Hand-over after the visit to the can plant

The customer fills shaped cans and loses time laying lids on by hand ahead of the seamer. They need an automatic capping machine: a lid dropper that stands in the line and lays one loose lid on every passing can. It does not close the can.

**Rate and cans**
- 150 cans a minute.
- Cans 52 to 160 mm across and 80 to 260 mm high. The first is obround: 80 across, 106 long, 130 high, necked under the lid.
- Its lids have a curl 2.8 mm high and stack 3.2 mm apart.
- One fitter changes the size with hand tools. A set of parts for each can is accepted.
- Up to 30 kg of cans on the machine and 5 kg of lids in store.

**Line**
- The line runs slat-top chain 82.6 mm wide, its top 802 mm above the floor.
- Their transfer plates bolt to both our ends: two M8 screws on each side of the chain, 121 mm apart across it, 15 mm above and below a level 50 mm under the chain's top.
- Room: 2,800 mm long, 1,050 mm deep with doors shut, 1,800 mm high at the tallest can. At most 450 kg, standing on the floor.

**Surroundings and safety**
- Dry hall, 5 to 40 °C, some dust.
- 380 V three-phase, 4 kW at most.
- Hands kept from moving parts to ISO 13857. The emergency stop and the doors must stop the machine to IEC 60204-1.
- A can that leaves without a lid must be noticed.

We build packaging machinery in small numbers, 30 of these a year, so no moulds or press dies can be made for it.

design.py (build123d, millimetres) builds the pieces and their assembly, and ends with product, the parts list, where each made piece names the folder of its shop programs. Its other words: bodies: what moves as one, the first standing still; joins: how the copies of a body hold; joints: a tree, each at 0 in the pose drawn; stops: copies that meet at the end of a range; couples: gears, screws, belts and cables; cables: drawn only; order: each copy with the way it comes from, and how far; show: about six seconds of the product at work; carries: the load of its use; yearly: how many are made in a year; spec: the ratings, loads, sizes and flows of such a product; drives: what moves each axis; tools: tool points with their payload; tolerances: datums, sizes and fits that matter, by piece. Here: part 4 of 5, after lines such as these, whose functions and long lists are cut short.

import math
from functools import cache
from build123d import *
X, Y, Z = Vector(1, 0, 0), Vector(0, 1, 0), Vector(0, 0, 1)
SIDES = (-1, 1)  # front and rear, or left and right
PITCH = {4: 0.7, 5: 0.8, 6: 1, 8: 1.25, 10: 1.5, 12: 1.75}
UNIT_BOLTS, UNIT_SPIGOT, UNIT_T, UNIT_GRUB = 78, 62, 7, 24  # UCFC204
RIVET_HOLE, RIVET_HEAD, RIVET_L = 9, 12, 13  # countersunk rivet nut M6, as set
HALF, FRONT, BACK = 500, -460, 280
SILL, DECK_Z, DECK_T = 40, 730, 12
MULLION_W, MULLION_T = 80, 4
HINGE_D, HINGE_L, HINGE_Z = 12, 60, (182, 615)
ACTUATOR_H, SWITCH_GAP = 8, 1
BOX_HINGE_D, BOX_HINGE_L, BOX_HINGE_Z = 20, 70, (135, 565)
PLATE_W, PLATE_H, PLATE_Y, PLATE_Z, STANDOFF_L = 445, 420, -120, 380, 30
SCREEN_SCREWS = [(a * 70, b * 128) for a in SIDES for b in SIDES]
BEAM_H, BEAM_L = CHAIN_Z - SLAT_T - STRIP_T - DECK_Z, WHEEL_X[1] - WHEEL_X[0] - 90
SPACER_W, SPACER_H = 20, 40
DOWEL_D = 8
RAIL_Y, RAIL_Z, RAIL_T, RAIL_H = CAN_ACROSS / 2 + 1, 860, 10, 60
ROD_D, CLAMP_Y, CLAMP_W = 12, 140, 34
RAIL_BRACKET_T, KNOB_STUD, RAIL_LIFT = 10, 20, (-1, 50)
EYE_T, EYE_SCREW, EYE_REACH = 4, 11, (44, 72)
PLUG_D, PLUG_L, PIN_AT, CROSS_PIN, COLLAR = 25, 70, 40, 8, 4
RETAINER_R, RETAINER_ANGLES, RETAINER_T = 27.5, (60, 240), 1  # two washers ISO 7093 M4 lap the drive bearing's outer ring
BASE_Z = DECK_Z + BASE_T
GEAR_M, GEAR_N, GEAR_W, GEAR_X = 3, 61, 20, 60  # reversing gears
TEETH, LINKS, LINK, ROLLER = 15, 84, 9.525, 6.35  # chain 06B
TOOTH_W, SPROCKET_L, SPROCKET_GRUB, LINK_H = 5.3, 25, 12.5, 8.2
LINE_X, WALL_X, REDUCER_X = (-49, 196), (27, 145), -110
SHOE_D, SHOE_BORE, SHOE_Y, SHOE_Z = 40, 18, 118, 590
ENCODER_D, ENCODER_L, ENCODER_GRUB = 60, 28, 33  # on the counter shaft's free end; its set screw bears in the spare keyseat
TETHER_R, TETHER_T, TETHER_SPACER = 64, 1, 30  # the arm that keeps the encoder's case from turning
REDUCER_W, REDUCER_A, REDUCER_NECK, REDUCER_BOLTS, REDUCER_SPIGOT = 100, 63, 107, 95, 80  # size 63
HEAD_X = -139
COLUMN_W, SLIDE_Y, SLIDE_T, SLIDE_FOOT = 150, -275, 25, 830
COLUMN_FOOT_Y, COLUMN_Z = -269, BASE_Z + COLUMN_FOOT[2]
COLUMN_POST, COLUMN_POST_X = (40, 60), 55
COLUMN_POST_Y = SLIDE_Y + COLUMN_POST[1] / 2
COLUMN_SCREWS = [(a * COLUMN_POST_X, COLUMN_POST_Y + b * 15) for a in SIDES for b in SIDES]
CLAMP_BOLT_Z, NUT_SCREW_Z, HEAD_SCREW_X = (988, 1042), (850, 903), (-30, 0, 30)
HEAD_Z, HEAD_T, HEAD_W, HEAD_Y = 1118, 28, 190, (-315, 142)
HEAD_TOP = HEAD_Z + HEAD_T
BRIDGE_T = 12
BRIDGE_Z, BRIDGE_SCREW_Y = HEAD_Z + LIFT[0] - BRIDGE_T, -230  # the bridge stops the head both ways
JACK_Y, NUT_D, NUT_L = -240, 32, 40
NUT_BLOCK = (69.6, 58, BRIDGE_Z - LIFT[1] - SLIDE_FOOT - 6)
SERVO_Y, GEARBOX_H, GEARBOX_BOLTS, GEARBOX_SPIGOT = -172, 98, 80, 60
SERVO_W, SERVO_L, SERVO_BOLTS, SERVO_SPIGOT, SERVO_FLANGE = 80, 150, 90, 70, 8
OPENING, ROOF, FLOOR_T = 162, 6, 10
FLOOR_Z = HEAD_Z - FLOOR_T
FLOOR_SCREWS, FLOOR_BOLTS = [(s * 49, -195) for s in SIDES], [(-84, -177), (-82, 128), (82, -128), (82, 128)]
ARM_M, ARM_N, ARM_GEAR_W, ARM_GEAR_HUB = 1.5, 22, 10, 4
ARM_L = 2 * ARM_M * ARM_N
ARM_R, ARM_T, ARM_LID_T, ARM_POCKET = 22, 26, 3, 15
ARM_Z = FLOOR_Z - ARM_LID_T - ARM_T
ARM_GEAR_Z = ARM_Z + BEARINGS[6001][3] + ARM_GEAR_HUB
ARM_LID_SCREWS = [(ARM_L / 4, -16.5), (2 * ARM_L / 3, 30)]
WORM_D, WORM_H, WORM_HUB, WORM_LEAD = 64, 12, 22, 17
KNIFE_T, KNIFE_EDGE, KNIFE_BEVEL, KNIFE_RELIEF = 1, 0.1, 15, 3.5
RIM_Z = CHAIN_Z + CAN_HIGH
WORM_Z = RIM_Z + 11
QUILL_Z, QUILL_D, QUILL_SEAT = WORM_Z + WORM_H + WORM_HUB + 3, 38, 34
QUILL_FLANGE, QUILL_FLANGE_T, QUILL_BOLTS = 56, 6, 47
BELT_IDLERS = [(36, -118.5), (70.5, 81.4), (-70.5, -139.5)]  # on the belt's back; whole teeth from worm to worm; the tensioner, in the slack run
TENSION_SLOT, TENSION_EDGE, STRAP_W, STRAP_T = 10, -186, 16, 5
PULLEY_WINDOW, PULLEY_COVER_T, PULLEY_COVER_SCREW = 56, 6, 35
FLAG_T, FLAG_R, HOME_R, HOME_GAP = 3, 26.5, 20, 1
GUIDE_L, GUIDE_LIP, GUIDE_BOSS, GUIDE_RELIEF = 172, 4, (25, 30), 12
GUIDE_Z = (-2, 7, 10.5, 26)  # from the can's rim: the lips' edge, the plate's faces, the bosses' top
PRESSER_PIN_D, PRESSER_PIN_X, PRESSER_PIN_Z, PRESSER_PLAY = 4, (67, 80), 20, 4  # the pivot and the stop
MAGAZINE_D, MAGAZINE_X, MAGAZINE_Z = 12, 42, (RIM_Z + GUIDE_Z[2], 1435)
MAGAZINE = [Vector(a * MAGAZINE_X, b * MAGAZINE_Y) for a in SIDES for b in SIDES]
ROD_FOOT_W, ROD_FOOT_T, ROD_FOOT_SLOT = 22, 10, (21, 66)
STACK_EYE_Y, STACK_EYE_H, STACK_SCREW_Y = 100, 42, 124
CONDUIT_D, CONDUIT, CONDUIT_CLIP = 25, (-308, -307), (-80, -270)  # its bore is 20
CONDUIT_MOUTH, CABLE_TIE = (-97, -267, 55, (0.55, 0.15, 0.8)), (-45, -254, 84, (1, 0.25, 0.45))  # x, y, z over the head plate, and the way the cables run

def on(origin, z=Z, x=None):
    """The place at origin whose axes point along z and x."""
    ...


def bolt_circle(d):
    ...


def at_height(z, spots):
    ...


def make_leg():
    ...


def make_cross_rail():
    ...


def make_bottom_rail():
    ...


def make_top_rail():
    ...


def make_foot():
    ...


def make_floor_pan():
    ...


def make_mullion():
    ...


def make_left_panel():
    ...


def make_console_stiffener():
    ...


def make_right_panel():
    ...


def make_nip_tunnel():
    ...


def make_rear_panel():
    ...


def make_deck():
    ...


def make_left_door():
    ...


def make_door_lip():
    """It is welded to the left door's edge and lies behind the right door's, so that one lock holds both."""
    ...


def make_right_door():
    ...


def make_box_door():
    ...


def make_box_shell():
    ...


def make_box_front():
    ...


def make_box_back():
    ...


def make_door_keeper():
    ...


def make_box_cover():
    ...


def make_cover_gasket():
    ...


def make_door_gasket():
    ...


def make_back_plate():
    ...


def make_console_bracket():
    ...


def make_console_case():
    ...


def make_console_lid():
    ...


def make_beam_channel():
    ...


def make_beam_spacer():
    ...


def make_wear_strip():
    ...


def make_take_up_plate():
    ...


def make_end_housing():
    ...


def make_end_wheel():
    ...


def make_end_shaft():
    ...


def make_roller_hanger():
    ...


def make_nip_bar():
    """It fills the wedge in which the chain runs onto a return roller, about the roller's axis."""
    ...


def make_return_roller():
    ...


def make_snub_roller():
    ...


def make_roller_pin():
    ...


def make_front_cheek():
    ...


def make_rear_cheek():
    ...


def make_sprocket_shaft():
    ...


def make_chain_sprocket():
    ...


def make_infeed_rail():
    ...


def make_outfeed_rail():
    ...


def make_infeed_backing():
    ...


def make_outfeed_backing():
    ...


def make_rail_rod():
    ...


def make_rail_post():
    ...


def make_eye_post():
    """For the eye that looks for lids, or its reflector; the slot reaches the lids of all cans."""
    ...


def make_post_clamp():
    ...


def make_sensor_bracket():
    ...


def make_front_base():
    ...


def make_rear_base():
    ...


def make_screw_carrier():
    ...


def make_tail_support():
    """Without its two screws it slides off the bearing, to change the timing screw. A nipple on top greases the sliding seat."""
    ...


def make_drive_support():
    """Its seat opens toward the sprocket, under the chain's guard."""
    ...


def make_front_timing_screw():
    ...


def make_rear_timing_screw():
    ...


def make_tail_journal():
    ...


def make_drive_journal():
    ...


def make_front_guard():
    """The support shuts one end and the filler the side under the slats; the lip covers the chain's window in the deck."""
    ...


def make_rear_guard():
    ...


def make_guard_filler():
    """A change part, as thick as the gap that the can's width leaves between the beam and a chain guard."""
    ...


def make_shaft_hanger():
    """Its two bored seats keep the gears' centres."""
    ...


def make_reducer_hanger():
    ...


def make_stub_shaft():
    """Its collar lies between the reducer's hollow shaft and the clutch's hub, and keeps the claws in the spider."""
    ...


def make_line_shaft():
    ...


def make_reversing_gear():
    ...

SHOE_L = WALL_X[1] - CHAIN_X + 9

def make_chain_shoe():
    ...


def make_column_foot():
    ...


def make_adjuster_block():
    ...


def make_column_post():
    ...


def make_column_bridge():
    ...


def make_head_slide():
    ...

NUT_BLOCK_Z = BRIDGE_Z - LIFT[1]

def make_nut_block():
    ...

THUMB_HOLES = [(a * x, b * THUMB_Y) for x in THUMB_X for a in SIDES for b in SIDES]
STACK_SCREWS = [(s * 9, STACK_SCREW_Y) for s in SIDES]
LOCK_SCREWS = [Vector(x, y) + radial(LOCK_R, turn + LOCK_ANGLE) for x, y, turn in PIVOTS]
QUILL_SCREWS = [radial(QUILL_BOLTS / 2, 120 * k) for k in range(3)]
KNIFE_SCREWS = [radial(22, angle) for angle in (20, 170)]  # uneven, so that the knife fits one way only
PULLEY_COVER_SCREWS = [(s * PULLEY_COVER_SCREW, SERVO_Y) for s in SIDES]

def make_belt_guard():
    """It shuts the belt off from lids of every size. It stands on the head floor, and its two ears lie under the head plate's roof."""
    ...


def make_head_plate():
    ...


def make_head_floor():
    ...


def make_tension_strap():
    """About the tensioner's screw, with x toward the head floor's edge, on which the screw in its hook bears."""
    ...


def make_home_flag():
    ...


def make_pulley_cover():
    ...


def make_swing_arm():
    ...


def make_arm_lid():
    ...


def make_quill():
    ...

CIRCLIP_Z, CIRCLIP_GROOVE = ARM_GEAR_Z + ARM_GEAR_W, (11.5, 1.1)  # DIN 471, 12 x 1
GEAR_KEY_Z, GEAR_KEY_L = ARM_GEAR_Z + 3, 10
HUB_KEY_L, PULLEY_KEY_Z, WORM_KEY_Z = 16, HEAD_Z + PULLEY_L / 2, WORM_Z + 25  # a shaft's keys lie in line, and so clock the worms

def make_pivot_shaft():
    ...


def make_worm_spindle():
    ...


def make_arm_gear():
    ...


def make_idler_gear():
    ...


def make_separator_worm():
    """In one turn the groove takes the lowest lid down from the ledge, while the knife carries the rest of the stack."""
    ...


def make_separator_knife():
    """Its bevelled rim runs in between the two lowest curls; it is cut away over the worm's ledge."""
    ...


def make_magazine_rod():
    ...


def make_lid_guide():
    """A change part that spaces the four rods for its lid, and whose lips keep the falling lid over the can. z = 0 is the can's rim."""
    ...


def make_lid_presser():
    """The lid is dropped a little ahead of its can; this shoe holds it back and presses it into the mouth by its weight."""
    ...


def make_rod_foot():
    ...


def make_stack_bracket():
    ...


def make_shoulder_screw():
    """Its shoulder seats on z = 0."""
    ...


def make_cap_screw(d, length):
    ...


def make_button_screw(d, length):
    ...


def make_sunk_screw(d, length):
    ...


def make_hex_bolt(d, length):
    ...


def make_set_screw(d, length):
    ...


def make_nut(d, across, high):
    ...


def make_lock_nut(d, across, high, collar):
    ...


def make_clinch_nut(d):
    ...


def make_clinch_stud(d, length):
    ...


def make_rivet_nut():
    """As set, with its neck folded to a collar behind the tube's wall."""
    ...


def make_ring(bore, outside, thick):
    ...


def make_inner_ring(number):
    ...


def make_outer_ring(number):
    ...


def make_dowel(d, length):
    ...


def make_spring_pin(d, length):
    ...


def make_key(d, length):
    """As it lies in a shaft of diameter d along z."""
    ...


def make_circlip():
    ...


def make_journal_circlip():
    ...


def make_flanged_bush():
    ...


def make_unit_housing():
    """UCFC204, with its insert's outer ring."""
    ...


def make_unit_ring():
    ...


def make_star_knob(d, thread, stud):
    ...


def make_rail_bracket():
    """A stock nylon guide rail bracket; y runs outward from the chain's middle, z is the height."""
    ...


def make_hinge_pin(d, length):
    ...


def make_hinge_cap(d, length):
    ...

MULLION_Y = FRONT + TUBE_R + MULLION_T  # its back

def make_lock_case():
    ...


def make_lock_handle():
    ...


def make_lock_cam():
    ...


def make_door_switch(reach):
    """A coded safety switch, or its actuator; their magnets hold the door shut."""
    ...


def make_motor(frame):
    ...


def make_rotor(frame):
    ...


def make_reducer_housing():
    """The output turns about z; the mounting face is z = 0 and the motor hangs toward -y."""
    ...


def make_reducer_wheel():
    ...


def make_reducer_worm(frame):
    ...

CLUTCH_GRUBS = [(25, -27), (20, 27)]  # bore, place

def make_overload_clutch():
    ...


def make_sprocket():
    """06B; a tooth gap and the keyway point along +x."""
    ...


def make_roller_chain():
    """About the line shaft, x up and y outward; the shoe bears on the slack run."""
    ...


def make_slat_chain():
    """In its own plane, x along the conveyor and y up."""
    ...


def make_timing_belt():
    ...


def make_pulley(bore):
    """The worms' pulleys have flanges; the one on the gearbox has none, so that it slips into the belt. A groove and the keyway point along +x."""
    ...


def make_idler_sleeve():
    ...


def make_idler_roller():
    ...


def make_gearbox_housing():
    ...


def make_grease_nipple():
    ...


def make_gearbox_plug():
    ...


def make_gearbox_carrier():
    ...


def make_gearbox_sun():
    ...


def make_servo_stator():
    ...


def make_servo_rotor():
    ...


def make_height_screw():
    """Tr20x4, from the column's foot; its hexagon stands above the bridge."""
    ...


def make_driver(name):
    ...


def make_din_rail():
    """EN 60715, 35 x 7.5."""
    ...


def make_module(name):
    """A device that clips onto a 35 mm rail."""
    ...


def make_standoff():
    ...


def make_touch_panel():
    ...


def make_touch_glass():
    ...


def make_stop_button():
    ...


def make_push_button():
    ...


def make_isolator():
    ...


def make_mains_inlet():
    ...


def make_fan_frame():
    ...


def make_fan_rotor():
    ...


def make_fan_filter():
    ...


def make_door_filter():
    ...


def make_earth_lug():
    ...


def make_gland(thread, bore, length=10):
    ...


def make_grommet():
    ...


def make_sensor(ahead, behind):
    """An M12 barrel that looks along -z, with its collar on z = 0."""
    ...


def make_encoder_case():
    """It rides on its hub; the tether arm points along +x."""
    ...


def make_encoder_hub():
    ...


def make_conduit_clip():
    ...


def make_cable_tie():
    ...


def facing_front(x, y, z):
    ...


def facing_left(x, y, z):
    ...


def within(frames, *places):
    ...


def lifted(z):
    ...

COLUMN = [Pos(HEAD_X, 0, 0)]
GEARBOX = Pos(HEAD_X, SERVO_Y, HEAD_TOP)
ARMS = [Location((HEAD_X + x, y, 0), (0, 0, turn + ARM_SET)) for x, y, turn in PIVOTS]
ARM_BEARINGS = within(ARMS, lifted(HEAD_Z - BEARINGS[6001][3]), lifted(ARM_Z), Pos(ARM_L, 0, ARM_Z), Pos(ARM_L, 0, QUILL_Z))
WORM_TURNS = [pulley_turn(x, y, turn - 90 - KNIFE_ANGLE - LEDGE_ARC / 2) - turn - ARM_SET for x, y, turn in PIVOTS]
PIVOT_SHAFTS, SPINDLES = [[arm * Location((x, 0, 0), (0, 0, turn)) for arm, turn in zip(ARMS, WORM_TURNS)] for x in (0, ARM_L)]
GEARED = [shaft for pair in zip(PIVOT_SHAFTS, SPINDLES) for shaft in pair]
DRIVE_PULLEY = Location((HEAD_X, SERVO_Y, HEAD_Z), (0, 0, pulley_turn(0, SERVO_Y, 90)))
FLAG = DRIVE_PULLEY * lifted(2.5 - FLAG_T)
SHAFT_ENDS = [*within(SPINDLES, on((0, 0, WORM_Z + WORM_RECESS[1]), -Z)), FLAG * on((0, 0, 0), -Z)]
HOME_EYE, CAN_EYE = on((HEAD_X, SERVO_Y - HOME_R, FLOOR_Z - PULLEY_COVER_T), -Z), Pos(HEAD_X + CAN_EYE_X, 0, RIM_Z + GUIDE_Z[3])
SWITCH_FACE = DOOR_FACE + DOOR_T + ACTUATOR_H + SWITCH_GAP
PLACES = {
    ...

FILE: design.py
    "Column post": [Pos(HEAD_X + s * COLUMN_POST_X, COLUMN_POST_Y, COLUMN_Z) for s in SIDES],
    "Column screw": [on((HEAD_X + x, y, BASE_Z), -Z) for x, y in COLUMN_SCREWS],
    "Column bridge": [Pos(HEAD_X, 0, BRIDGE_Z)],
    "Bridge screw": [Pos(HEAD_X + s * COLUMN_POST_X, BRIDGE_SCREW_Y, BRIDGE_Z + BRIDGE_T) for s in SIDES],
    "Flanged bush": [Pos(HEAD_X, JACK_Y, COLUMN_Z), on((HEAD_X, JACK_Y, BRIDGE_Z), -Z)],
    "Height screw": [Pos(HEAD_X, JACK_Y, COLUMN_Z)],
    "Height nut": [Pos(HEAD_X, JACK_Y, NUT_BLOCK_Z - NUT_BLOCK[2])],
    "Nut block": [Pos(HEAD_X, JACK_Y, NUT_BLOCK_Z)],
    "Head slide": [facing_front(HEAD_X, SLIDE_Y, HEAD_Z)],
    "Slide screw": [facing_front(HEAD_X, SLIDE_Y - SLIDE_T, z) for z in NUT_SCREW_Z],
    "Clamp washer": [facing_front(HEAD_X + s * COLUMN_POST_X, SLIDE_Y - SLIDE_T, z) for s in SIDES for z in CLAMP_BOLT_Z],
    "Clamp bolt": [facing_front(HEAD_X + s * COLUMN_POST_X, SLIDE_Y - SLIDE_T - 2, z) for s in SIDES for z in CLAMP_BOLT_Z],
    # head
    "Head plate": [Pos(HEAD_X, 0, HEAD_Z)],
    "Head screw": [Pos(HEAD_X + x, SLIDE_Y - SLIDE_T / 2, HEAD_TOP) for x in HEAD_SCREW_X],
    "Head floor": [Pos(HEAD_X, 0, FLOOR_Z)],
    "Floor screw": [on((HEAD_X + x, y, FLOOR_Z), -Z) for x, y in FLOOR_SCREWS],
    "Floor bolt": within(COLUMN, *at_height(HEAD_TOP, FLOOR_BOLTS)),
    "Gearbox": [GEARBOX],
    "Gearbox plug": [GEARBOX * on((0, -47, 38), -Y)],
    "Gearbox carrier": [DRIVE_PULLEY * lifted(HEAD_T)],
    "Gearbox sun": [GEARBOX],
    "Gearbox screw": [GEARBOX * on(p - Z * ROOF, -Z) for p in bolt_circle(GEARBOX_BOLTS)],
    "Servo stator": [GEARBOX * lifted(GEARBOX_H)],
    "Servo rotor": [GEARBOX * lifted(GEARBOX_H)],
    "Servo screw": within([GEARBOX], *at_height(GEARBOX_H + SERVO_FLANGE, bolt_circle(SERVO_BOLTS))),
    "Worm pulley": within(PIVOT_SHAFTS, lifted(HEAD_Z)),
    "Drive pulley": [DRIVE_PULLEY],
    "Home flag": [FLAG],
    "End washer": SHAFT_ENDS,
    "End screw": within(SHAFT_ENDS, lifted(2)),
    "Pulley cover": [Pos(HEAD_X, 0, FLOOR_Z - PULLEY_COVER_T)],
    "Pulley cover screw": [on((HEAD_X + x, y, FLOOR_Z - PULLEY_COVER_T), -Z) for x, y in PULLEY_COVER_SCREWS],
    "Home sensor": [HOME_EYE],
    "Pulley set screw": within(PIVOT_SHAFTS, on((0, 14, HEAD_Z + 11), Y)),
    "Timing belt": [Pos(HEAD_X, 0, HEAD_Z + 3.5)],
    "Idler sleeve": within(COLUMN, *at_height(HEAD_Z, BELT_IDLERS)),
    "Idler roller": within(COLUMN, *at_height(HEAD_Z, BELT_IDLERS)),
    "Idler screw": [on((HEAD_X + x, y, FLOOR_Z), -Z) for x, y in BELT_IDLERS[:2]],
    "Tension screw": [on((HEAD_X + x, y, FLOOR_Z - STRAP_T), -Z) for x, y in BELT_IDLERS[2:]],
    "Tension strap": [facing_left(HEAD_X + x, y, FLOOR_Z) for x, y in BELT_IDLERS[2:]],
    "Strap screw": [facing_front(HEAD_X + BELT_IDLERS[2][0], TENSION_EDGE - 20, FLOOR_Z + FLOOR_T / 2 - 1)],
    "Swing arm": within(ARMS, lifted(ARM_Z)),
    "Arm lid": within(ARMS, lifted(ARM_Z + ARM_T)),
    "Arm lid screw": within(ARMS, *at_height(FLOOR_Z, ARM_LID_SCREWS)),
    "Lock washer": [on((HEAD_X + p.X, p.Y, ARM_Z), -Z) for p in LOCK_SCREWS],
    "Lock screw": [on((HEAD_X + p.X, p.Y, ARM_Z - 1.6), -Z) for p in LOCK_SCREWS],
    "Arm bearing outer": ARM_BEARINGS,
    "Arm bearing inner": ARM_BEARINGS,
    "Pivot shaft": within(PIVOT_SHAFTS, lifted(ARM_Z)),
    "Quill": within(ARMS, Pos(ARM_L, 0, QUILL_Z)),
    "Quill screw": within(ARMS, *[on(p + (ARM_L, 0, ARM_Z - QUILL_FLANGE_T), -Z) for p in QUILL_SCREWS]),
    "Worm spindle": within(SPINDLES, lifted(WORM_Z)),
    "Separator worm": within(SPINDLES, lifted(WORM_Z)),
    "Separator knife": within(SPINDLES, lifted(WORM_Z + WORM_H)),
    "Knife screw": within(SPINDLES, *at_height(WORM_Z + WORM_H + KNIFE_T, KNIFE_SCREWS)),
    "Hub key": [*within(SPINDLES, lifted(WORM_KEY_Z)), *within(PIVOT_SHAFTS, lifted(PULLEY_KEY_Z))],
    "Arm gear": within(GEARED, lifted(ARM_GEAR_Z)),
    "Gear key": within(GEARED, lifted(GEAR_KEY_Z)),
    "Circlip": within(GEARED, lifted(CIRCLIP_Z)),
    "Idler gear": [arm * Location((ARM_L / 2, 0, ARM_GEAR_Z), (0, 0, 180 / ARM_N - turn)) for arm, turn in zip(ARMS, WORM_TURNS)],
    "Idler pin": within(ARMS, Pos(ARM_L / 2, 0, ARM_Z)),
    "Belt guard": [Pos(HEAD_X, 0, HEAD_Z)],
    "Magazine rod": within(COLUMN, *at_height(MAGAZINE_Z[0], MAGAZINE)),
    "Rod foot": within(COLUMN, *[on(p + Z * HEAD_TOP, Z, Vector(screw) - p) for p, screw in zip(MAGAZINE, THUMB_HOLES)]),
    "Thumb screw": within(COLUMN, *at_height(HEAD_TOP + ROD_FOOT_T, THUMB_HOLES[:4])),
    "Lid guide": [Pos(HEAD_X, 0, RIM_Z)],
    "Guide screw": within(COLUMN, *[on(p + Z * (RIM_Z + GUIDE_Z[1]), -Z) for p in MAGAZINE]),
    "Lid presser": [facing_front(HEAD_X, 0, RIM_Z)],
    "Presser pin": [facing_front(HEAD_X + x, GUIDE_BOSS[1] / 2, RIM_Z + PRESSER_PIN_Z) for x in PRESSER_PIN_X],
    "Can sensor": [CAN_EYE],
    "Stack bracket": [on((HEAD_X, STACK_EYE_Y, HEAD_TOP), Y, -X)],
    "Conduit clip": within(COLUMN, Pos(*CONDUIT_CLIP, HEAD_TOP)),
    "Cable tie": within(COLUMN, lifted(HEAD_TOP) * on(CABLE_TIE[:3], Vector(CABLE_TIE[3]), Vector(CABLE_TIE[3]).cross(Z))),
    "Clip screw": within(COLUMN, *at_height(HEAD_TOP + EYE_T, STACK_SCREWS), Pos(*CONDUIT_CLIP, HEAD_TOP + 2)),
}


def placed(name, piece):
    return [place * piece for place in PLACES[name]]


if __name__ == "__main__":
    assembly = Compound(children=[
        *placed("Foot", make_foot()),  # Foot
        *placed("Leg", make_leg()),  # Leg
        *placed("Bottom rail", make_bottom_rail()),  # Bottom rail
        *placed("Top rail", make_top_rail()),  # Top rail
        *placed("Cross rail", make_cross_rail()),  # Cross rail
        *placed("Floor pan", make_floor_pan()),  # Floor pan
        *placed("Mullion", make_mullion()),  # Mullion
        *placed("Left panel", make_left_panel()),  # Left panel
        *placed("Right panel", make_right_panel()),  # Right panel
        *placed("Console stiffener", make_console_stiffener()),  # Console stiffener
        *placed("Nip tunnel", make_nip_tunnel()),  # Nip tunnel
        *placed("Tunnel screw", make_button_screw(5, 12)),  # Tunnel screw
        *placed("Tunnel nut", make_nut(5, 8, 4.7)),  # Tunnel nut
        *placed("Rivet nut", make_rivet_nut()),  # Rivet nut
        *placed("Rear panel", make_rear_panel()),  # Rear panel
        *placed("Panel screw", make_button_screw(6, 16)),  # Panel screw
        *placed("Deck", make_deck()),  # Deck
        *placed("Deck screw", make_sunk_screw(6, 25)),  # Deck screw
        *placed("Left door", make_left_door()),  # Left door
        *placed("Door lip", make_door_lip()),  # Door lip
        *placed("Right door", make_right_door()),  # Right door
        *placed("Hinge pin", make_hinge_pin(HINGE_D, HINGE_L)),  # Hinge pin
        *placed("Hinge cap", make_hinge_cap(HINGE_D, HINGE_L)),  # Hinge cap
        *placed("Lock case", make_lock_case()),  # Lock case
        *placed("Lock handle", make_lock_handle()),  # Lock handle
        *placed("Lock cam", make_lock_cam()),  # Lock cam
        *placed("Door switch", make_door_switch(MULLION_Y - MULLION_T - SWITCH_FACE)),  # Door switch
        *placed("Box door switch", make_door_switch(FRONT - SWITCH_FACE)),  # Box door switch
        *placed("Switch screw", make_button_screw(4, 8)),  # Switch screw
        *placed("Door actuator", make_door_switch(ACTUATOR_H)),  # Door actuator
        *placed("Actuator stud", make_clinch_stud(4, 10)),  # Actuator stud
        *placed("Actuator nut", make_nut(4, 7, 3.2)),  # Actuator nut
        *placed("Box shell", make_box_shell()),  # Box shell
        *placed("Box front", make_box_front()),  # Box front
        *placed("Box back", make_box_back()),  # Box back
        *placed("Box cover", make_box_cover()),  # Box cover
        *placed("Cover gasket", make_cover_gasket()),  # Cover gasket
        *placed("Cover screw", make_button_screw(5, 10)),  # Cover screw
        *placed("Clinch nut", make_clinch_nut(5)),  # Clinch nut
        *placed("Small clinch nut", make_clinch_nut(4)),  # Small clinch nut
        *placed("Box door", make_box_door()),  # Box door
        *placed("Door gasket", make_door_gasket()),  # Door gasket
        *placed("Door filter", make_door_filter()),  # Door filter
        *placed("Box hinge pin", make_hinge_pin(BOX_HINGE_D, BOX_HINGE_L)),  # Box hinge pin
        *placed("Box hinge cap", make_hinge_cap(BOX_HINGE_D, BOX_HINGE_L)),  # Box hinge cap
        *placed("Door keeper", make_door_keeper()),  # Door keeper
        *placed("Keeper screw", make_button_screw(4, 10)),  # Keeper screw
        *placed("Door screw", make_button_screw(5, 10)),  # Door screw
        *placed("Fan frame", make_fan_frame()),  # Fan frame
        *placed("Fan rotor", make_fan_rotor()),  # Fan rotor
        *placed("Fan filter", make_fan_filter()),  # Fan filter
        *placed("Fan screw", make_cap_screw(4, 40)),  # Fan screw
        *placed("Fan nut", make_lock_nut(4, 7, 3.2, 1.8)),  # Fan nut
        *placed("Standoff", make_standoff()),  # Standoff
        *placed("Box screw", make_cap_screw(8, 16)),  # Box screw
        *placed("Back plate", make_back_plate()),  # Back plate
        *placed("Back plate screw", make_cap_screw(8, 12)),  # Back plate screw
        *placed("Screw inverter", make_driver("Screw inverter")),  # Screw inverter
        *placed("Conveyor inverter", make_driver("Conveyor inverter")),  # Conveyor inverter
        *placed("Servo drive", make_driver("Servo drive")),  # Servo drive
        *placed("DIN rail", make_din_rail()),  # DIN rail
        *placed("Device screw", make_button_screw(4, 8)),  # Device screw
        *placed("Breaker", make_module("Breaker")),  # Breaker
        *placed("Contactor", make_module("Contactor")),  # Contactor
        *placed("Safety relay", make_module("Safety relay")),  # Safety relay
        *placed("Power supply", make_module("Power supply")),  # Power supply
        *placed("PLC", make_module("PLC")),  # PLC
        *placed("Terminal row", make_module("Terminal row")),  # Terminal row
        *placed("Earth stud", make_button_screw(5, 12)),  # Earth stud
        *placed("Earth lug", make_earth_lug()),  # Earth lug
        *placed("Earth lock washer", make_ring(5.3, 10, 0.6)),  # Earth lock washer
        *placed("Earth nut", make_nut(5, 8, 4.7)),  # Earth nut
        *placed("Earth screw", make_cap_screw(5, 8)),  # Earth screw
        *placed("Mains inlet", make_mains_inlet()),  # Mains inlet
        *placed("Inlet screw", make_button_screw(4, 8)),  # Inlet screw
        *placed("Grommet", make_grommet()),  # Grommet
        *placed("Isolator", make_isolator()),  # Isolator
        *placed("Cable gland", make_gland(20, 13)),  # Cable gland
        *placed("Gland nut", make_nut(20, 26, 6)),  # Gland nut
        *placed("Conduit bush", make_gland(32, CONDUIT_D + 1, 20)),  # Conduit bush
        *placed("Bush nut", make_nut(32, 41, 7)),  # Bush nut
        *placed("Console bracket", make_console_bracket()),  # Console bracket
        *placed("Console screw", make_button_screw(8, 16)),  # Console screw
        *placed("Case screw", make_button_screw(5, 8)),  # Case screw
        *placed("Console case", make_console_case()),  # Console case
        *placed("Console lid", make_console_lid()),  # Console lid
        *placed("Console lid screw", make_button_screw(5, 10)),  # Console lid screw
        *placed("Touch panel", make_touch_panel()),  # Touch panel
        *placed("Touch glass", make_touch_glass()),  # Touch glass
        *placed("Screen screw", make_button_screw(4, 6)),  # Screen screw
        *placed("Emergency stop", make_stop_button()),  # Emergency stop
        *placed("Push button", make_push_button()),  # Push button
        *placed("Panel nut", make_nut(22, 27, 6)),  # Panel nut
        *placed("Beam channel", make_beam_channel()),  # Beam channel
        *placed("Beam spacer", make_beam_spacer()),  # Beam spacer
        *placed("Beam screw", make_button_screw(8, 16)),  # Beam screw
        *placed("Beam sleeve", make_ring(8.4, 18, (BEAM_H - SPACER_H) / 2)),  # Beam sleeve
        *placed("Beam bolt", make_hex_bolt(8, 60)),  # Beam bolt
        *placed("Wear strip", make_wear_strip()),  # Wear strip
        *placed("Strip screw", make_sunk_screw(4, 12)),  # Strip screw
        *placed("Strip nut", make_lock_nut(4, 7, 3.2, 1.8)),  # Strip nut
        *placed("Take-up plate", make_take_up_plate()),  # Take-up plate
        *placed("Take-up screw", make_button_screw(8, 20)),  # Take-up screw
        *placed("End housing", make_end_housing()),  # End housing
        *placed("Housing screw", make_cap_screw(6, 25)),  # Housing screw
        *placed("Nose screw", make_cap_screw(8, 12)),  # Nose screw
        *placed("End bearing outer", make_outer_ring(6004)),  # End bearing outer
        *placed("End bearing inner", make_inner_ring(6004)),  # End bearing inner
        *placed("End shaft", make_end_shaft()),  # End shaft
        *placed("End wheel", make_end_wheel()),  # End wheel
        *placed("Roller hanger", make_roller_hanger()),  # Roller hanger
        *placed("Hanger screw", make_button_screw(8, 20)),  # Hanger screw
        *placed("Roller screw", make_button_screw(8, 16)),  # Roller screw
        *placed("Return roller", make_return_roller()),  # Return roller
        *placed("Nip bar", make_nip_bar()),  # Nip bar
        *placed("Nip screw", make_button_screw(5, 16)),  # Nip screw
        *placed("Snub roller", make_snub_roller()),  # Snub roller
        *placed("Roller pin", make_roller_pin()),  # Roller pin
        *placed("Snub screw", make_cap_screw(8, 30)),  # Snub screw
        *placed("Front cheek", make_front_cheek()),  # Front cheek
        *placed("Rear cheek", make_rear_cheek()),  # Rear cheek
        *placed("Sprocket shaft", make_sprocket_shaft()),  # Sprocket shaft
        *placed("Chain sprocket", make_chain_sprocket()),  # Chain sprocket
        *placed("Sprocket set screw", make_set_screw(8, 16)),  # Sprocket set screw
        *placed("Slat chain", make_slat_chain()),  # Slat chain
        *placed("Wall screw", make_sunk_screw(8, 25)),  # Wall screw
        *placed("Wall dowel", make_dowel(DOWEL_D, 2 * DECK_T)),  # Wall dowel
        *placed("Screw reducer", make_reducer_housing()),  # Screw reducer
        *placed("Screw reducer wheel", make_reducer_wheel()),  # Screw reducer wheel
        *placed("Screw reducer worm", make_reducer_worm(90)),  # Screw reducer worm
        *placed("Screw motor", make_motor(90)),  # Screw motor
        *placed("Screw motor rotor", make_rotor(90)),  # Screw motor rotor
        *placed("Conveyor reducer", make_reducer_housing()),  # Conveyor reducer
        *placed("Conveyor reducer wheel", make_reducer_wheel()),  # Conveyor reducer wheel
        *placed("Conveyor reducer worm", make_reducer_worm(80)),  # Conveyor reducer worm
        *placed("Conveyor motor", make_motor(80)),  # Conveyor motor
        *placed("Conveyor motor rotor", make_rotor(80)),  # Conveyor motor rotor
        *placed("Motor screw", make_cap_screw(10, 35)),  # Motor screw
        *placed("Motor nut", make_nut(10, 16, 8.4)),  # Motor nut
        *placed("Reducer screw", make_cap_screw(8, 30)),  # Reducer screw
        *placed("Drive key", make_key(25, 50)),  # Drive key
        *placed("Reducer hanger", make_reducer_hanger()),  # Reducer hanger
        *placed("Shaft hanger", make_shaft_hanger()),  # Shaft hanger
        *placed("Bearing unit", make_unit_housing()),  # Bearing unit
        *placed("Bearing unit ring", make_unit_ring()),  # Bearing unit ring
        *placed("Unit screw", make_cap_screw(10, 20)),  # Unit screw
        *placed("Unit set screw", make_set_screw(6, 6)),  # Unit set screw
        *placed("Stub shaft", make_stub_shaft()),  # Stub shaft
        *placed("Clutch key", make_key(25, 25)),  # Clutch key
        *placed("Overload clutch", make_overload_clutch()),  # Overload clutch
        *placed("Clutch set screw", make_set_screw(6, 10)),  # Clutch set screw
        *placed("Line shaft", make_line_shaft()),  # Line shaft
        *placed("Shaft key", make_key(20, 20)),  # Shaft key
        *placed("Reversing gear", make_reversing_gear()),  # Reversing gear
        *placed("Sprocket", make_sprocket()),  # Sprocket
        *placed("Gear set screw", make_set_screw(6, 12)),  # Gear set screw
        *placed("Hub set screw", make_set_screw(6, 6)),  # Hub set screw
        *placed("Roller chain", make_roller_chain()),  # Roller chain
        *placed("Chain shoe", make_chain_shoe()),  # Chain shoe
        *placed("Shoe sleeve", make_ring(10.5, SHOE_BORE + 0.08, SHOE_L)),  # Shoe sleeve
        *placed("Shoe washer", make_ring(10.5, 30, 2.5)),  # Shoe washer
        *placed("Shoe bolt", make_hex_bolt(10, 70)),  # Shoe bolt
        *placed("Shoe nut", make_nut(10, 16, 8.4)),  # Shoe nut
        *placed("Index sensor", make_sensor(GEAR_X - WALL_X[0] - 2, 20)),  # Index sensor
        *placed("Encoder case", make_encoder_case()),  # Encoder case
        *placed("Encoder hub", make_encoder_hub()),  # Encoder hub
        *placed("Encoder set screw", make_set_screw(4, 10)),  # Encoder set screw
        *placed("Tether spacer", make_ring(6.4, 12, TETHER_SPACER)),  # Tether spacer
        *placed("Tether screw", make_cap_screw(6, 40)),  # Tether screw
        *placed("Front base", make_front_base()),  # Front base
        *placed("Rear base", make_rear_base()),  # Rear base
        *placed("Base screw", make_sunk_screw(8, 20)),  # Base screw
        *placed("Screw carrier", make_screw_carrier()),  # Screw carrier
        *placed("Carrier washer", make_ring(8.4, 24, 2)),  # Carrier washer
        *placed("Carrier bolt", make_hex_bolt(8, 30)),  # Carrier bolt
        *placed("Tail support", make_tail_support()),  # Tail support
        *placed("Grease nipple", make_grease_nipple()),  # Grease nipple
        *placed("Drive support", make_drive_support()),  # Drive support
        *placed("Retaining washer", make_ring(4.3, 12, RETAINER_T)),  # Retaining washer
        *placed("Retaining screw", make_button_screw(4, 8)),  # Retaining screw
        *placed("Support screw", make_button_screw(8, 35)),  # Support screw
        *placed("Journal bearing outer", make_outer_ring(6204)),  # Journal bearing outer
        *placed("Journal bearing inner", make_inner_ring(6204)),  # Journal bearing inner
        *placed("Front timing screw", make_front_timing_screw()),  # Front timing screw
        *placed("Rear timing screw", make_rear_timing_screw()),  # Rear timing screw
        *placed("Tail journal", make_tail_journal()),  # Tail journal
        *placed("Drive journal", make_drive_journal()),  # Drive journal
        *placed("Journal circlip", make_journal_circlip()),  # Journal circlip
        *placed("Cross pin", make_spring_pin(CROSS_PIN, 70)),  # Cross pin
        *placed("Journal screw", make_shoulder_screw()),  # Journal screw
        *placed("Front guard", make_front_guard()),  # Front guard
        *placed("Rear guard", make_rear_guard()),  # Rear guard
        *placed("Guard screw", make_cap_screw(5, 10)),  # Guard screw
        *placed("Guard filler", make_guard_filler()),  # Guard filler
        *placed("Filler screw", make_sunk_screw(8, 20)),  # Filler screw
        *placed("Rail bracket", make_rail_bracket()),  # Rail bracket
        *placed("Bracket screw", make_button_screw(8, 25)),  # Bracket screw
        *placed("Star knob", make_star_knob(50, 10, KNOB_STUD)),  # Star knob
        *placed("Rail post", make_rail_post()),  # Rail post
        *placed("Eye post", make_eye_post()),  # Eye post
        *placed("Post screw", make_cap_screw(8, 16)),  # Post screw
        *placed("Post clamp", make_post_clamp()),  # Post clamp
        *placed("Post washer", make_ring(10.5, 25, 4)),  # Post washer
        *placed("Post bolt", make_hex_bolt(10, 25)),  # Post bolt
        *placed("Post set screw", make_set_screw(6, 16)),  # Post set screw
        *placed("Infeed rail", make_infeed_rail()),  # Infeed rail
        *placed("Infeed backing", make_infeed_backing()),  # Infeed backing
        *placed("Outfeed rail", make_outfeed_rail()),  # Outfeed rail
        *placed("Outfeed backing", make_outfeed_backing()),  # Outfeed backing
        *placed("Infeed rail screw", make_button_screw(5, 12)),  # Infeed rail screw
        *placed("Outfeed rail screw", make_button_screw(5, 12)),  # Outfeed rail screw
        *placed("Rail rod", make_rail_rod()),  # Rail rod
        *placed("Rod screw", make_sunk_screw(6, 20)),  # Rod screw
        *placed("Stop washer", make_ring(6.4, 18, 1.6)),  # Stop washer
        *placed("Stop screw", make_button_screw(6, 12)),  # Stop screw
        *placed("Sensor bracket", make_sensor_bracket()),  # Sensor bracket
        *placed("Sensor screw", make_button_screw(5, 10)),  # Sensor screw
        *placed("Reflector", make_sensor(12, 4)),  # Reflector
        *placed("Photo-eye", make_sensor(12, 26)),  # Photo-eye
        *placed("Sensor nut", make_nut(12, 18, 6)),  # Sensor nut
        *placed("Column foot", make_column_foot()),  # Column foot
        *placed("Foot washer", make_ring(10.5, 25, 4)),  # Foot washer
        *placed("Foot bolt", make_hex_bolt(10, 35)),  # Foot bolt
        *placed("Adjuster block", make_adjuster_block()),  # Adjuster block
        *placed("Block screw", make_cap_screw(8, 25)),  # Block screw
        *placed("Adjuster bolt", make_hex_bolt(12, 90)),  # Adjuster bolt
        *placed("Adjuster nut", make_lock_nut(12, 18, 10.8, 3.6)),  # Adjuster nut
        *placed("Column post", make_column_post()),  # Column post
        *placed("Column screw", make_sunk_screw(10, 40)),  # Column screw
        *placed("Column bridge", make_column_bridge()),  # Column bridge
        *placed("Bridge screw", make_sunk_screw(8, 25)),  # Bridge screw
        *placed("Flanged bush", make_flanged_bush()),  # Flanged bush
        *placed("Height screw", make_height_screw()),  # Height screw
        *placed("Height nut", make_ring(20.1, NUT_D + 0.06, NUT_L)),  # Height nut
        *placed("Nut block", make_nut_block()),  # Nut block
        *placed("Head slide", make_head_slide()),  # Head slide
        *placed("Slide screw", make_button_screw(8, 35)),  # Slide screw
        *placed("Clamp washer", make_ring(10.5, 20, 2)),  # Clamp washer
        *placed("Clamp bolt", make_hex_bolt(10, 45)),  # Clamp bolt
        *placed("Head plate", make_head_plate()),  # Head plate
        *placed("Head screw", make_cap_screw(10, 45)),  # Head screw
        *placed("Head floor", make_head_floor()),  # Head floor
        *placed("Floor screw", make_sunk_screw(6, 20)),  # Floor screw
        *placed("Floor bolt", make_cap_screw(6, 35)),  # Floor bolt
        *placed("Gearbox", make_gearbox_housing()),  # Gearbox
        *placed("Gearbox plug", make_gearbox_plug()),  # Gearbox plug
        *placed("Gearbox carrier", make_gearbox_carrier()),  # Gearbox carrier
        *placed("Gearbox sun", make_gearbox_sun()),  # Gearbox sun
        *placed("Gearbox screw", make_sunk_screw(6, 16)),  # Gearbox screw
        *placed("Servo stator", make_servo_stator()),  # Servo stator
        *placed("Servo rotor", make_servo_rotor()),  # Servo rotor
        *placed("Servo screw", make_cap_screw(6, 20)),  # Servo screw
        *placed("Worm pulley", make_pulley(12)),  # Worm pulley
        *placed("Drive pulley", make_pulley(16)),  # Drive pulley
        *placed("Home flag", make_home_flag()),  # Home flag
        *placed("End washer", make_ring(5.5, 18, 2)),  # End washer
        *placed("End screw", make_button_screw(5, 12)),  # End screw
        *placed("Pulley cover", make_pulley_cover()),  # Pulley cover
        *placed("Pulley cover screw", make_button_screw(5, 12)),  # Pulley cover screw
        *placed("Home sensor", make_sensor(FLAG.position.Z - HOME_GAP - HOME_EYE.position.Z, 20)),  # Home sensor
        *placed("Pulley set screw", make_set_screw(5, 8)),  # Pulley set screw
        *placed("Timing belt", make_timing_belt()),  # Timing belt
        *placed("Idler sleeve", make_idler_sleeve()),  # Idler sleeve
        *placed("Idler roller", make_idler_roller()),  # Idler roller
        *placed("Idler screw", make_sunk_screw(8, 25)),  # Idler screw
        *placed("Tension screw", make_cap_screw(8, 30)),  # Tension screw
        *placed("Tension strap", make_tension_strap()),  # Tension strap
        *placed("Strap screw", make_cap_screw(5, 20)),  # Strap screw
        *placed("Swing arm", make_swing_arm()),  # Swing arm
        *placed("Arm lid", make_arm_lid()),  # Arm lid
        *placed("Arm lid screw", make_sunk_screw(4, 10)),  # Arm lid screw
        *placed("Lock washer", make_ring(8.4, 16, 1.6)),  # Lock washer
        *placed("Lock screw", make_cap_screw(8, 40)),  # Lock screw
        *placed("Arm bearing outer", make_outer_ring(6001)),  # Arm bearing outer
        *placed("Arm bearing inner", make_inner_ring(6001)),  # Arm bearing inner
        *placed("Pivot shaft", make_pivot_shaft()),  # Pivot shaft
        *placed("Quill", make_quill()),  # Quill
        *placed("Quill screw", make_cap_screw(5, 16)),  # Quill screw
        *placed("Worm spindle", make_worm_spindle()),  # Worm spindle
        *placed("Separator worm", make_separator_worm()),  # Separator worm
        *placed("Separator knife", make_separator_knife()),  # Separator knife
        *placed("Knife screw", make_button_screw(4, 6)),  # Knife screw
        *placed("Hub key", make_key(12, HUB_KEY_L)),  # Hub key
        *placed("Arm gear", make_arm_gear()),  # Arm gear
        *placed("Gear key", make_key(12, 10)),  # Gear key
        *placed("Circlip", make_circlip()),  # Circlip
        *placed("Idler gear", make_idler_gear()),  # Idler gear
        *placed("Idler pin", make_dowel(DOWEL_D, ARM_T)),  # Idler pin
        *placed("Belt guard", make_belt_guard()),  # Belt guard
        *placed("Magazine rod", make_magazine_rod()),  # Magazine rod
        *placed("Rod foot", make_rod_foot()),  # Rod foot
        *placed("Thumb screw", make_star_knob(32, 6, 16)),  # Thumb screw
        *placed("Lid guide", make_lid_guide()),  # Lid guide
        *placed("Guide screw", make_sunk_screw(4, 12)),  # Guide screw
        *placed("Lid presser", make_lid_presser()),  # Lid presser
        *placed("Presser pin", make_dowel(PRESSER_PIN_D, GUIDE_BOSS[1])),  # Presser pin
        *placed("Can sensor", make_sensor(12, 26)),  # Can sensor
        *placed("Stack bracket", make_stack_bracket()),  # Stack bracket
        *placed("Conduit clip", make_conduit_clip()),  # Conduit clip
        *placed("Cable tie", make_cable_tie()),  # Cable tie
        *placed("Clip screw", make_button_screw(5, 10)),  # Clip screw
    ])


# ---------------------------------------------------------------- the product

STEEL, DC01, C45, STAINLESS, ALUMINIUM, ACETAL = "mild steel S235", "steel DC01", "steel C45", "stainless steel 304", "aluminium 6061-T6", "acetal (POM)"
PAINT, BLACK, ANODISED, BRIGHT = "#d2d1c2 paint", "blackened steel", "black anodised", "stainless steel"
WHITE, GREEN, NYLON = "#f0f0e6 plastic", "#17a383 plastic", "black plastic"

SCREW_MOTOR, CONVEYOR_MOTOR = "three-phase motor 90L FF165, 1.5 kW, 1420 rpm, 380 V 3.7 A", "three-phase motor 80 FF165, 0.55 kW, 1400 rpm, 380 V 1.6 A"
SCREW_REDUCER, CONVEYOR_REDUCER = "worm reducer size 63, 7.5:1, hollow shaft 25", "worm reducer size 63, 20:1, hollow shaft 25"
SERVO, PLANETARY = "AC servo motor 80, 220 V 750 W, 2.4 N m, 3000 rpm, with encoder", "planetary gearbox 90, 10:1, shaft 16"
JACK, IDLER = "lead screw Tr20x4 with machined ends and round bronze nut", "belt idler 32 x 17 with ball bearings"
SHAFT_ENCODER = "hollow-shaft incremental encoder 60, bore 20, 1024 pulses, 24 V 1.5 W, with tether arm"
BOX_FAN = "axial fan 120 x 25, ribbed corners, brushless motor 24 V 4 W"
UCFC, LOCK, HMI = "piloted round flanged ball bearing unit UCFC204", "flush handle cabinet lock with cam and retaining clip", "touch panel 10 inch, 24 V 8 W"


def made(material, finish):
    return {"material": material, "finish": finish}


def standard(name, finish=BRIGHT):
    return {"bought": name, "finish": finish}


def bought(name, material, finish, grams, *threads, **words):
    return {"bought": name, "material": material, "finish": finish, "grams": grams, **({"threads": threads} if threads else {}), **words}


def thread(d, start, run, pitch=None, male=False):
    return {"male": male, "d": d, "pitch": pitch or PITCH[d], "from": Vector(start), "to": Vector(start) + run}


def folder(name):
    return name.lower().replace(" ", "_").replace("-", "_")


OPERATOR_THREAD, EYE_THREAD = thread(22, (0, 0, 0), Z * -14, 1.5, True), thread(12, (0, 0, 0), Z * -12, 1, True)
REDUCER_THREADS = [thread(8, p, Z * -18) for p in bolt_circle(REDUCER_BOLTS)]
GEARBOX_THREADS = [thread(6, p, Z * 13) for p in bolt_circle(GEARBOX_BOLTS)] + [thread(6, p + Z * GEARBOX_H, Z * -14) for p in bolt_circle(SERVO_BOLTS)]

PIECES = {
    "Foot": made(STEEL, PAINT),
    "Leg": made(STEEL, PAINT),
    "Bottom rail": made(STEEL, PAINT),
    "Top rail": made(STEEL, PAINT),
    "Cross rail": made(STEEL, PAINT),
    "Floor pan": made(STEEL, PAINT),
    "Mullion": made(STEEL, PAINT),
    "Left panel": made(STEEL, PAINT),
    "Right panel": made(STEEL, PAINT),
    "Console stiffener": made(STEEL, PAINT),
    "Nip tunnel": made(STAINLESS, BRIGHT),
    "Tunnel screw": standard("ISO7380 M5x12"),
    "Tunnel nut": standard("ISO4032 M5"),
    "Rivet nut": bought("countersunk rivet nut M6, grip 1.5 to 4", "steel", "zinc steel", 4, thread(6, (0, 0, -6), Z * (6 - RIVET_L)), set=True),
    "Rear panel": made(STEEL, PAINT),
    "Panel screw": standard("ISO7380 M6x16"),
    "Deck": made(STEEL, PAINT),
    "Deck screw": standard("ISO10642 M6x25"),
    "Left door": made(DC01, PAINT),
    "Door lip": made(DC01, PAINT),
    "Right door": made(DC01, PAINT),
    "Hinge pin": bought("weld-on drop hinge 12 x 60", STEEL, PAINT, 32),
    "Hinge cap": bought("weld-on drop hinge 12 x 60", STEEL, PAINT, 19),
    "Lock case": bought(LOCK, "zinc", "#77776f paint", 140),
    "Lock handle": bought(LOCK, "zinc", "chrome", 70),
    "Lock cam": bought(LOCK, "steel", "zinc steel", 22),
    "Door switch": bought("coded safety door switch 24 V with holding magnet 30 N, high", "PA6", "yellow plastic", 40),
    "Box door switch": bought("coded safety door switch 24 V with holding magnet 30 N, low", "PA6", "yellow plastic", 35),
    "Switch screw": standard("ISO7380 M4x8"),
    "Door actuator": bought("coded magnet, the counterpart of the door interlock", "PA6", "yellow plastic", 20),
    "Actuator stud": standard("STUD M4x10", PAINT),
    "Actuator nut": standard("ISO4032 M4"),
    "Box shell": made(DC01, PAINT),
    "Box front": made(DC01, PAINT),
    "Box back": made(DC01, PAINT),
    "Box cover": made(DC01, PAINT),
    "Cover gasket": made("foam", "black rubber"),
    "Cover screw": standard("ISO7380 M5x10"),
    "Clinch nut": standard("CLINCH M5"),
    "Small clinch nut": standard("CLINCH M4"),
    "Box door": made(DC01, PAINT),
    "Door gasket": made("foam", "black rubber"),
    "Door filter": bought("air filter mat G3 in a frame of magnet strip, 140 x 360", "PA6", NYLON, 110),
    "Box hinge pin": bought("weld-on drop hinge 20 x 70", STEEL, "black paint", 100),
    "Box hinge cap": bought("weld-on drop hinge 20 x 70", STEEL, "black paint", 65),
    "Door keeper": made(ALUMINIUM, "aluminium"),
    "Keeper screw": standard("ISO7380 M4x10"),
    "Door screw": standard("ISO7380 M5x10"),
    "Fan frame": bought(BOX_FAN, "PBT", NYLON, 100),
    "Fan rotor": bought(BOX_FAN, "PBT", NYLON, 70),
    "Fan filter": bought("air filter cassette 120 with mat G3", "PA6", NYLON, 45),
    "Fan screw": standard("ISO4762 M4x40"),
    "Fan nut": standard("ISO10511 M4"),
    "Standoff": bought("hexagon coupling nut M8 x 30", "steel", "zinc steel", 45, thread(8, (0, 0, 0), Z * STANDOFF_L)),
    "Box screw": standard("ISO4762 M8x16"),
    "Back plate": made("galvanised steel DX51D", "zinc steel"),
    "Back plate screw": standard("ISO4762 M8x12"),
    "Screw inverter": bought("frequency inverter 380 V 1.5 kW 4.1 A, with safe torque off", "PC-ABS V0", "dark grey plastic", 1500),
    "Conveyor inverter": bought("frequency inverter 380 V 0.75 kW 2.3 A, with safe torque off", "PC-ABS V0", "dark grey plastic", 1100),
    "Servo drive": bought("servo drive 220 V 750 W, 5 A, 15 A peak, with safe torque off", "PC-ABS V0", NYLON, 1300),
    "DIN rail": bought("mounting rail EN 60715 35 x 7.5", "steel", "zinc steel", 135),
    "Device screw": standard("ISO7380 M4x8"),
    "Breaker": bought("circuit breaker 3-pole C16, rail clip", "PA6 V0", "light grey plastic", 340),
    "Contactor": bought("contactor 3-pole 12 A, coil 24 V DC, rail clip", "PA6 V0", "light grey plastic", 480),
    "Safety relay": bought("two-channel safety relay 24 V with instant and delayed contacts, rail clip", "PA6 V0", "yellow plastic", 200),
    "Power supply": bought("power supply 220 V to 24 V 5 A, rail clip", "PA6 V0", "light grey plastic", 600),
    "PLC": bought("PLC 24 V, 14 inputs, 10 outputs, fast counter, pulse output, rail clip", "PA6 V0", "light grey plastic", 450),
    "Terminal row": bought("row of 64 terminal blocks 2.5 mm2 24 A, rail clip", "PA6 V0", "light grey plastic", 600),
    "Earth stud": standard("ISO7380 M5x12"),
    "Earth lug": bought("crimped ring lug M5, 2.5 mm2", "copper", "tin", 2),
    "Earth lock washer": bought("serrated lock washer DIN 6798 M5", "steel", "zinc steel", 0.3),
    "Earth nut": standard("ISO4032 M5"),
    "Earth screw": standard("ISO4762 M5x8"),
    "Mains inlet": bought("panel mains inlet plug IEC 60309, 3P+N+PE, 400 V 16 A", "PA6 V0", "red plastic", 130),
    "Inlet screw": standard("ISO7380 M4x8"),
    "Grommet": bought("rubber grommet for a 38 mm hole, 4 mm wall", "rubber", "black rubber", 6, flexible=True),
    "Isolator": bought("lockable isolator switch 3-pole 400 V 25 A, 22 mm hole", "PA6 V0", "red plastic", 160, OPERATOR_THREAD),
    "Cable gland": bought("nylon cable gland M20 x 1.5 with a sealing insert for its cables", "PA6", NYLON, 12, thread(20, (0, 0, 0), Z * -10, 1.5, True)),
    "Gland nut": bought("gland lock nut M20 x 1.5", "PA6", NYLON, 3, thread(20, (0, 0, 0), Z * 6, 1.5)),
    "Conduit bush": bought("nylon guide bush M32 x 1.5, long thread, bore 26", "PA6", NYLON, 24, thread(32, (0, 0, 0), Z * -20, 1.5, True)),
    "Bush nut": bought("gland lock nut M32 x 1.5", "PA6", NYLON, 6, thread(32, (0, 0, 0), Z * 7, 1.5)),
    "Console bracket": made(STAINLESS, BRIGHT),
    "Console screw": standard("ISO7380 M8x16"),
    "Case screw": standard("ISO7380 M5x8"),
    "Console case": made(DC01, "#45444f paint"),
    "Console lid": made(DC01, "#e0a04a paint"),
    "Console lid screw": standard("ISO7380 M5x10"),
    "Touch panel": bought(HMI, "PC-ABS", "#4a3c40 plastic", 900, *[thread(4, p, Z * 5.5) for p in SCREEN_SCREWS]),
    "Touch glass": bought(HMI, "glass", "#c8c6d4 plastic", 120),
    "Screen screw": standard("ISO7380 M4x6"),
    "Emergency stop": bought("emergency stop switch 22 mm, 40 mm mushroom, 2 NC", "PA6", "#a51d1d plastic", 60, OPERATOR_THREAD),
    "Push button": bought("push button switch 22 mm, 1 NO", "PA6", NYLON, 40, OPERATOR_THREAD),
    "Panel nut": bought("panel nut M22 x 1.5", "PA6", NYLON, 4, thread(22, (0, 0, 0), Z * 6, 1.5)),
    "Beam channel": made(STAINLESS, BRIGHT),
    "Beam spacer": made(ALUMINIUM, "aluminium"),
    "Beam screw": standard("ISO7380 M8x16"),
    "Beam sleeve": bought("spacer collar 8.4 x 18 x 11.5", STAINLESS, BRIGHT, 18),
    "Beam bolt": standard("ISO4017 M8x60"),
    "Wear strip": made("HDPE", WHITE),
    "Strip screw": standard("ISO10642 M4x12"),
    "Strip nut": standard("ISO10511 M4"),
    "Take-up plate": made(STAINLESS, BRIGHT),
    "Take-up screw": standard("ISO7380 M8x20"),
    "End housing": made(ALUMINIUM, ANODISED),
    "Housing screw": standard("ISO4762 M6x25", BLACK),
    "Nose screw": standard("ISO4762 M8x12", BLACK),
    "End bearing outer": standard("BEARING 6004"),
    "End bearing inner": standard("BEARING 6004"),
    "End shaft": made(STAINLESS, BRIGHT),
    "End wheel": made(ACETAL, NYLON),
    "Roller hanger": made(STEEL, BLACK),
    "Hanger screw": standard("ISO7380 M8x20", BLACK),
    "Roller screw": standard("ISO7380 M8x16"),
    "Return roller": made(ACETAL, WHITE),
    "Nip bar": made(ACETAL, WHITE),
    "Nip screw": standard("ISO7380 M5x16"),
    "Snub roller": made(ACETAL, WHITE),
    "Roller pin": made(STAINLESS, BRIGHT),
    "Snub screw": standard("ISO4762 M8x30"),
    "Front cheek": made(STEEL, BLACK),
    "Rear cheek": made(STEEL, BLACK),
    "Sprocket shaft": made(C45, BLACK),
    "Chain sprocket": made(ACETAL, WHITE),
    "Sprocket set screw": standard("ISO4026 M8x16"),
    "Slat chain": bought("slat-top chain 820-K325, 82.6 wide, 38.1 pitch, 141 links", ACETAL, "#a88a66 plastic", 4500),
    "Wall screw": standard("ISO10642 M8x25"),
    "Wall dowel": standard("ISO2338 8x24"),
    "Screw reducer": bought(SCREW_REDUCER, "aluminium", "#4a6f9c paint", 3900, *REDUCER_THREADS),
    "Screw reducer wheel": bought(SCREW_REDUCER, "steel", "bronze", 1500),
    "Screw reducer worm": bought(SCREW_REDUCER, "steel", "steel", 800),
    "Screw motor": bought(SCREW_MOTOR, "aluminium", "#4a6f9c paint", 11500),
    "Screw motor rotor": bought(SCREW_MOTOR, "steel", "steel", 4000),
    "Conveyor reducer": bought(CONVEYOR_REDUCER, "aluminium", "#4a6f9c paint", 3900, *REDUCER_THREADS),
    "Conveyor reducer wheel": bought(CONVEYOR_REDUCER, "steel", "bronze", 1500),
    "Conveyor reducer worm": bought(CONVEYOR_REDUCER, "steel", "steel", 800),
    "Conveyor motor": bought(CONVEYOR_MOTOR, "aluminium", "#4a6f9c paint", 7300),
    "Conveyor motor rotor": bought(CONVEYOR_MOTOR, "steel", "steel", 2200),
    "Motor screw": standard("ISO4762 M10x35"),
    "Motor nut": standard("ISO4032 M10"),
    "Reducer screw": standard("ISO4762 M8x30"),
    "Drive key": bought("round-ended feather key 8 x 7 x 50, DIN 6885", C45, "bright steel", 21),
    "Reducer hanger": made(STEEL, BLACK),
    "Shaft hanger": made(STEEL, BLACK),
    "Bearing unit": bought(UCFC, "cast iron", "green paint", 620),
    "Bearing unit ring": bought(UCFC, "bearing steel 100Cr6", "bright steel", 72, thread(6, (-10, 0, UNIT_GRUB), X * -4.1)),
    "Unit screw": standard("ISO4762 M10x20"),
    "Unit set screw": standard("ISO4026 M6x6"),
    "Stub shaft": made(C45, BLACK),
    "Clutch key": bought("round-ended feather key 8 x 7 x 25, DIN 6885", C45, "bright steel", 10),
    "Overload clutch": bought("ball-detent overload coupling 30 N m with elastic spider, keyed hubs 25 and 20", "steel", BLACK, 1300, *[thread(6, (0, d / 2, z), Y * 11) for d, z in CLUTCH_GRUBS]),
    "Clutch set screw": standard("ISO4026 M6x10"),
    "Line shaft": made(C45, BLACK),
    "Shaft key": bought("round-ended feather key 6 x 6 x 20, DIN 6885", C45, "bright steel", 5),
    "Reversing gear": made(C45, BLACK),
    "Sprocket": bought("hub sprocket for chain 06B-1, 15 teeth, keyed bore 20", C45, "steel", 140, thread(6, (0, 10, SPROCKET_GRUB), Y * 7)),
    "Gear set screw": standard("ISO4026 M6x12"),
    "Hub set screw": standard("ISO4026 M6x6"),
    "Roller chain": bought(f"roller chain 06B-1, simplex, {LINKS} pitches with joining link", "steel", "grey steel", 330),
    "Chain shoe": made(ACETAL, WHITE),
    "Shoe sleeve": bought(f"steel spacer sleeve 10.5 x {SHOE_BORE} x {SHOE_L}", "steel", "zinc steel", 53),
    "Shoe washer": bought("large washer ISO 7093 M10", "steel", "zinc steel", 12),
    "Shoe bolt": standard("ISO4017 M10x70"),
    "Shoe nut": standard("ISO4032 M10"),
    "Index sensor": bought("inductive proximity sensor M12, range 4 mm, 24 V PNP", "brass", "nickel", 35, thread(12, (0, 0, 0), Z * -30, 1, True)),
    "Encoder case": bought(SHAFT_ENCODER, "aluminium", "aluminium", 180),
    "Encoder hub": bought(SHAFT_ENCODER, STAINLESS, BRIGHT, 85, thread(4, (10, 0, ENCODER_GRUB), X * 7)),
    "Encoder set screw": standard("ISO4026 M4x10"),
    "Tether spacer": bought("aluminium round spacer M6 x 30, plain, outside 12", "aluminium", "aluminium", 6.5),
    "Tether screw": standard("ISO4762 M6x40"),
    "Front base": made(STEEL, BLACK),
    "Rear base": made(STEEL, BLACK),
    "Base screw": standard("ISO10642 M8x20", BLACK),
    "Screw carrier": made(STEEL, BLACK),
    "Carrier washer": bought("large washer ISO 7093 M8", "steel", BLACK, 6),
    "Carrier bolt": standard("ISO4017 M8x30", BLACK),
    "Tail support": made(ALUMINIUM, ANODISED),
    "Grease nipple": bought("grease nipple DIN 71412 A M6", "steel", "zinc steel", 3, thread(6, (0, 0, 0), Z * -5.5, male=True)),
    "Drive support": made(ALUMINIUM, ANODISED),
    "Retaining washer": bought("large washer ISO 7093 M4", STAINLESS, BRIGHT, 0.8),
    "Retaining screw": standard("ISO7380 M4x8"),
    "Support screw": standard("ISO7380 M8x35", BLACK),
    "Journal bearing outer": standard("BEARING 6204"),
    "Journal bearing inner": standard("BEARING 6204"),
    "Front timing screw": made(ACETAL, WHITE),
    "Rear timing screw": made(ACETAL, WHITE),
    "Tail journal": made(STAINLESS, BRIGHT),
    "Drive journal": made(STAINLESS, BRIGHT),
    "Journal circlip": bought("shaft circlip DIN 471 20 x 1.2, groove 19 x 1.3", "spring steel", BLACK, 1.3, flexible=True),
    "Cross pin": bought("slotted spring pin ISO 8752 8 x 70", "stainless steel 301", BRIGHT, 16),
    "Journal screw": bought("shoulder screw 8 x 20, M6, ISO 7379, 12.9", "alloy steel 12.9", BLACK, 15, thread(6, (0, 0, -2.6), Z * -8.4, male=True)),
    "Front guard": made(DC01, BLACK),
    "Rear guard": made(DC01, BLACK),
    "Guard screw": standard("ISO4762 M5x10"),
    "Guard filler": made(ALUMINIUM, ANODISED),
    "Filler screw": standard("ISO10642 M8x20"),
    "Rail bracket": bought("conveyor guide rail bracket for a 12 mm rod", "PA6-GF30", NYLON, 330, thread(10, (0, CLAMP_Y, RAIL_Z + 22), Z * -16)),
    "Bracket screw": standard("ISO7380 M8x25", BLACK),
    "Star knob": bought("star knob 50 with M10x20 stud", "steel", NYLON, 58, thread(10, (0, 0, 0), Z * -KNOB_STUD, male=True)),
    "Rail post": made(STEEL, BLACK),
    "Eye post": made(STEEL, BLACK),
    "Post screw": standard("ISO4762 M8x16", BLACK),
    "Post clamp": made(ALUMINIUM, ANODISED),
    "Post washer": bought("thick washer DIN 7349 M10", "steel", BLACK, 13),
    "Post bolt": standard("ISO4017 M10x25"),
    "Post set screw": standard("ISO4026 M6x16"),
    "Infeed rail": made("HDPE", GREEN),
    "Infeed backing": made(ALUMINIUM, "aluminium"),
    "Outfeed rail": made("HDPE", GREEN),
    "Outfeed backing": made(ALUMINIUM, "aluminium"),
    "Infeed rail screw": standard("ISO7380 M5x12"),
    "Outfeed rail screw": standard("ISO7380 M5x12"),
    "Rail rod": made(STAINLESS, BRIGHT),
    "Rod screw": standard("ISO10642 M6x20"),
    "Stop washer": bought("large washer ISO 7093 M6", STAINLESS, BRIGHT, 3),
    "Stop screw": standard("ISO7380 M6x12"),
    "Sensor bracket": made(STEEL, BLACK),
    "Sensor screw": standard("ISO7380 M5x10", BLACK),
    "Reflector": bought("stud reflector M12", "acrylic", "chrome", 5, EYE_THREAD),
    "Photo-eye": bought("photoelectric sensor M12, 24 V PNP", "brass", NYLON, 25, EYE_THREAD),
    "Sensor nut": standard("ISO4035 M12x1"),
    "Column foot": made(STEEL, BLACK),
    "Foot washer": bought("thick washer DIN 7349 M10", "steel", BLACK, 13),
    "Foot bolt": standard("ISO4017 M10x35", BLACK),
    "Adjuster block": made(STEEL, BLACK),
    "Block screw": standard("ISO4762 M8x25", BLACK),
    "Adjuster bolt": standard("ISO4017 M12x90"),
    "Adjuster nut": standard("ISO7040 M12", BLACK),
    "Column post": made(STEEL, BLACK),
    "Column screw": standard("ISO10642 M10x40"),
    "Column bridge": made(STEEL, BLACK),
    "Bridge screw": standard("ISO10642 M8x25"),
    "Flanged bush": bought("flanged sintered bush 12 x 18 x 12, flange 24 x 3", "sintered bronze", "bronze", 16),
    "Height screw": bought(JACK, C45, BLACK, 650),
    "Height nut": bought(JACK, "phosphor bronze", "bronze", 180),
    "Nut block": made(STEEL, BLACK),
    "Head slide": made(STEEL, BLACK),
    "Slide screw": standard("ISO7380 M8x35", BLACK),
    "Clamp washer": standard("ISO7089 M10", BLACK),
    "Clamp bolt": standard("ISO4017 M10x45", BLACK),
    "Head plate": made(STEEL, BLACK),
    "Head screw": standard("ISO4762 M10x45", BLACK),
    "Head floor": made(STEEL, BLACK),
    "Floor screw": standard("ISO10642 M6x20"),
    "Floor bolt": standard("ISO4762 M6x35", BLACK),
    "Gearbox": bought(PLANETARY, "steel", "#202226 paint", 2300, *GEARBOX_THREADS),
    "Gearbox plug": bought(PLANETARY, "steel", "zinc steel", 12),
    "Gearbox carrier": bought(PLANETARY, "steel", "steel", 800, thread(5, (0, 0, -HEAD_T), Z * 12.5)),
    "Gearbox sun": bought(PLANETARY, "steel", "steel", 250),
    "Gearbox screw": standard("ISO10642 M6x16"),
    "Servo stator": bought(SERVO, "aluminium", "#1b2029 paint", 2100),
    "Servo rotor": bought(SERVO, "steel", "steel", 900),
    "Servo screw": standard("ISO4762 M6x20", BLACK),
    "Worm pulley": bought("flanged timing pulley HTD 5M, 24 teeth, bore 12, keyway", "aluminium", "aluminium", 50, thread(5, (0, 6, 11), Y * 10)),
    "Drive pulley": bought("timing pulley HTD 5M, 24 teeth, bore 16, keyway", "steel", "steel", 105),
    "Home flag": made(STEEL, BLACK),
    "End washer": bought("extra large washer ISO 7094 M5", STAINLESS, BRIGHT, 3.6),
    "End screw": standard("ISO7380 M5x12"),
    "Pulley cover": made(STEEL, BLACK),
    "Pulley cover screw": standard("ISO7380 M5x12", BLACK),
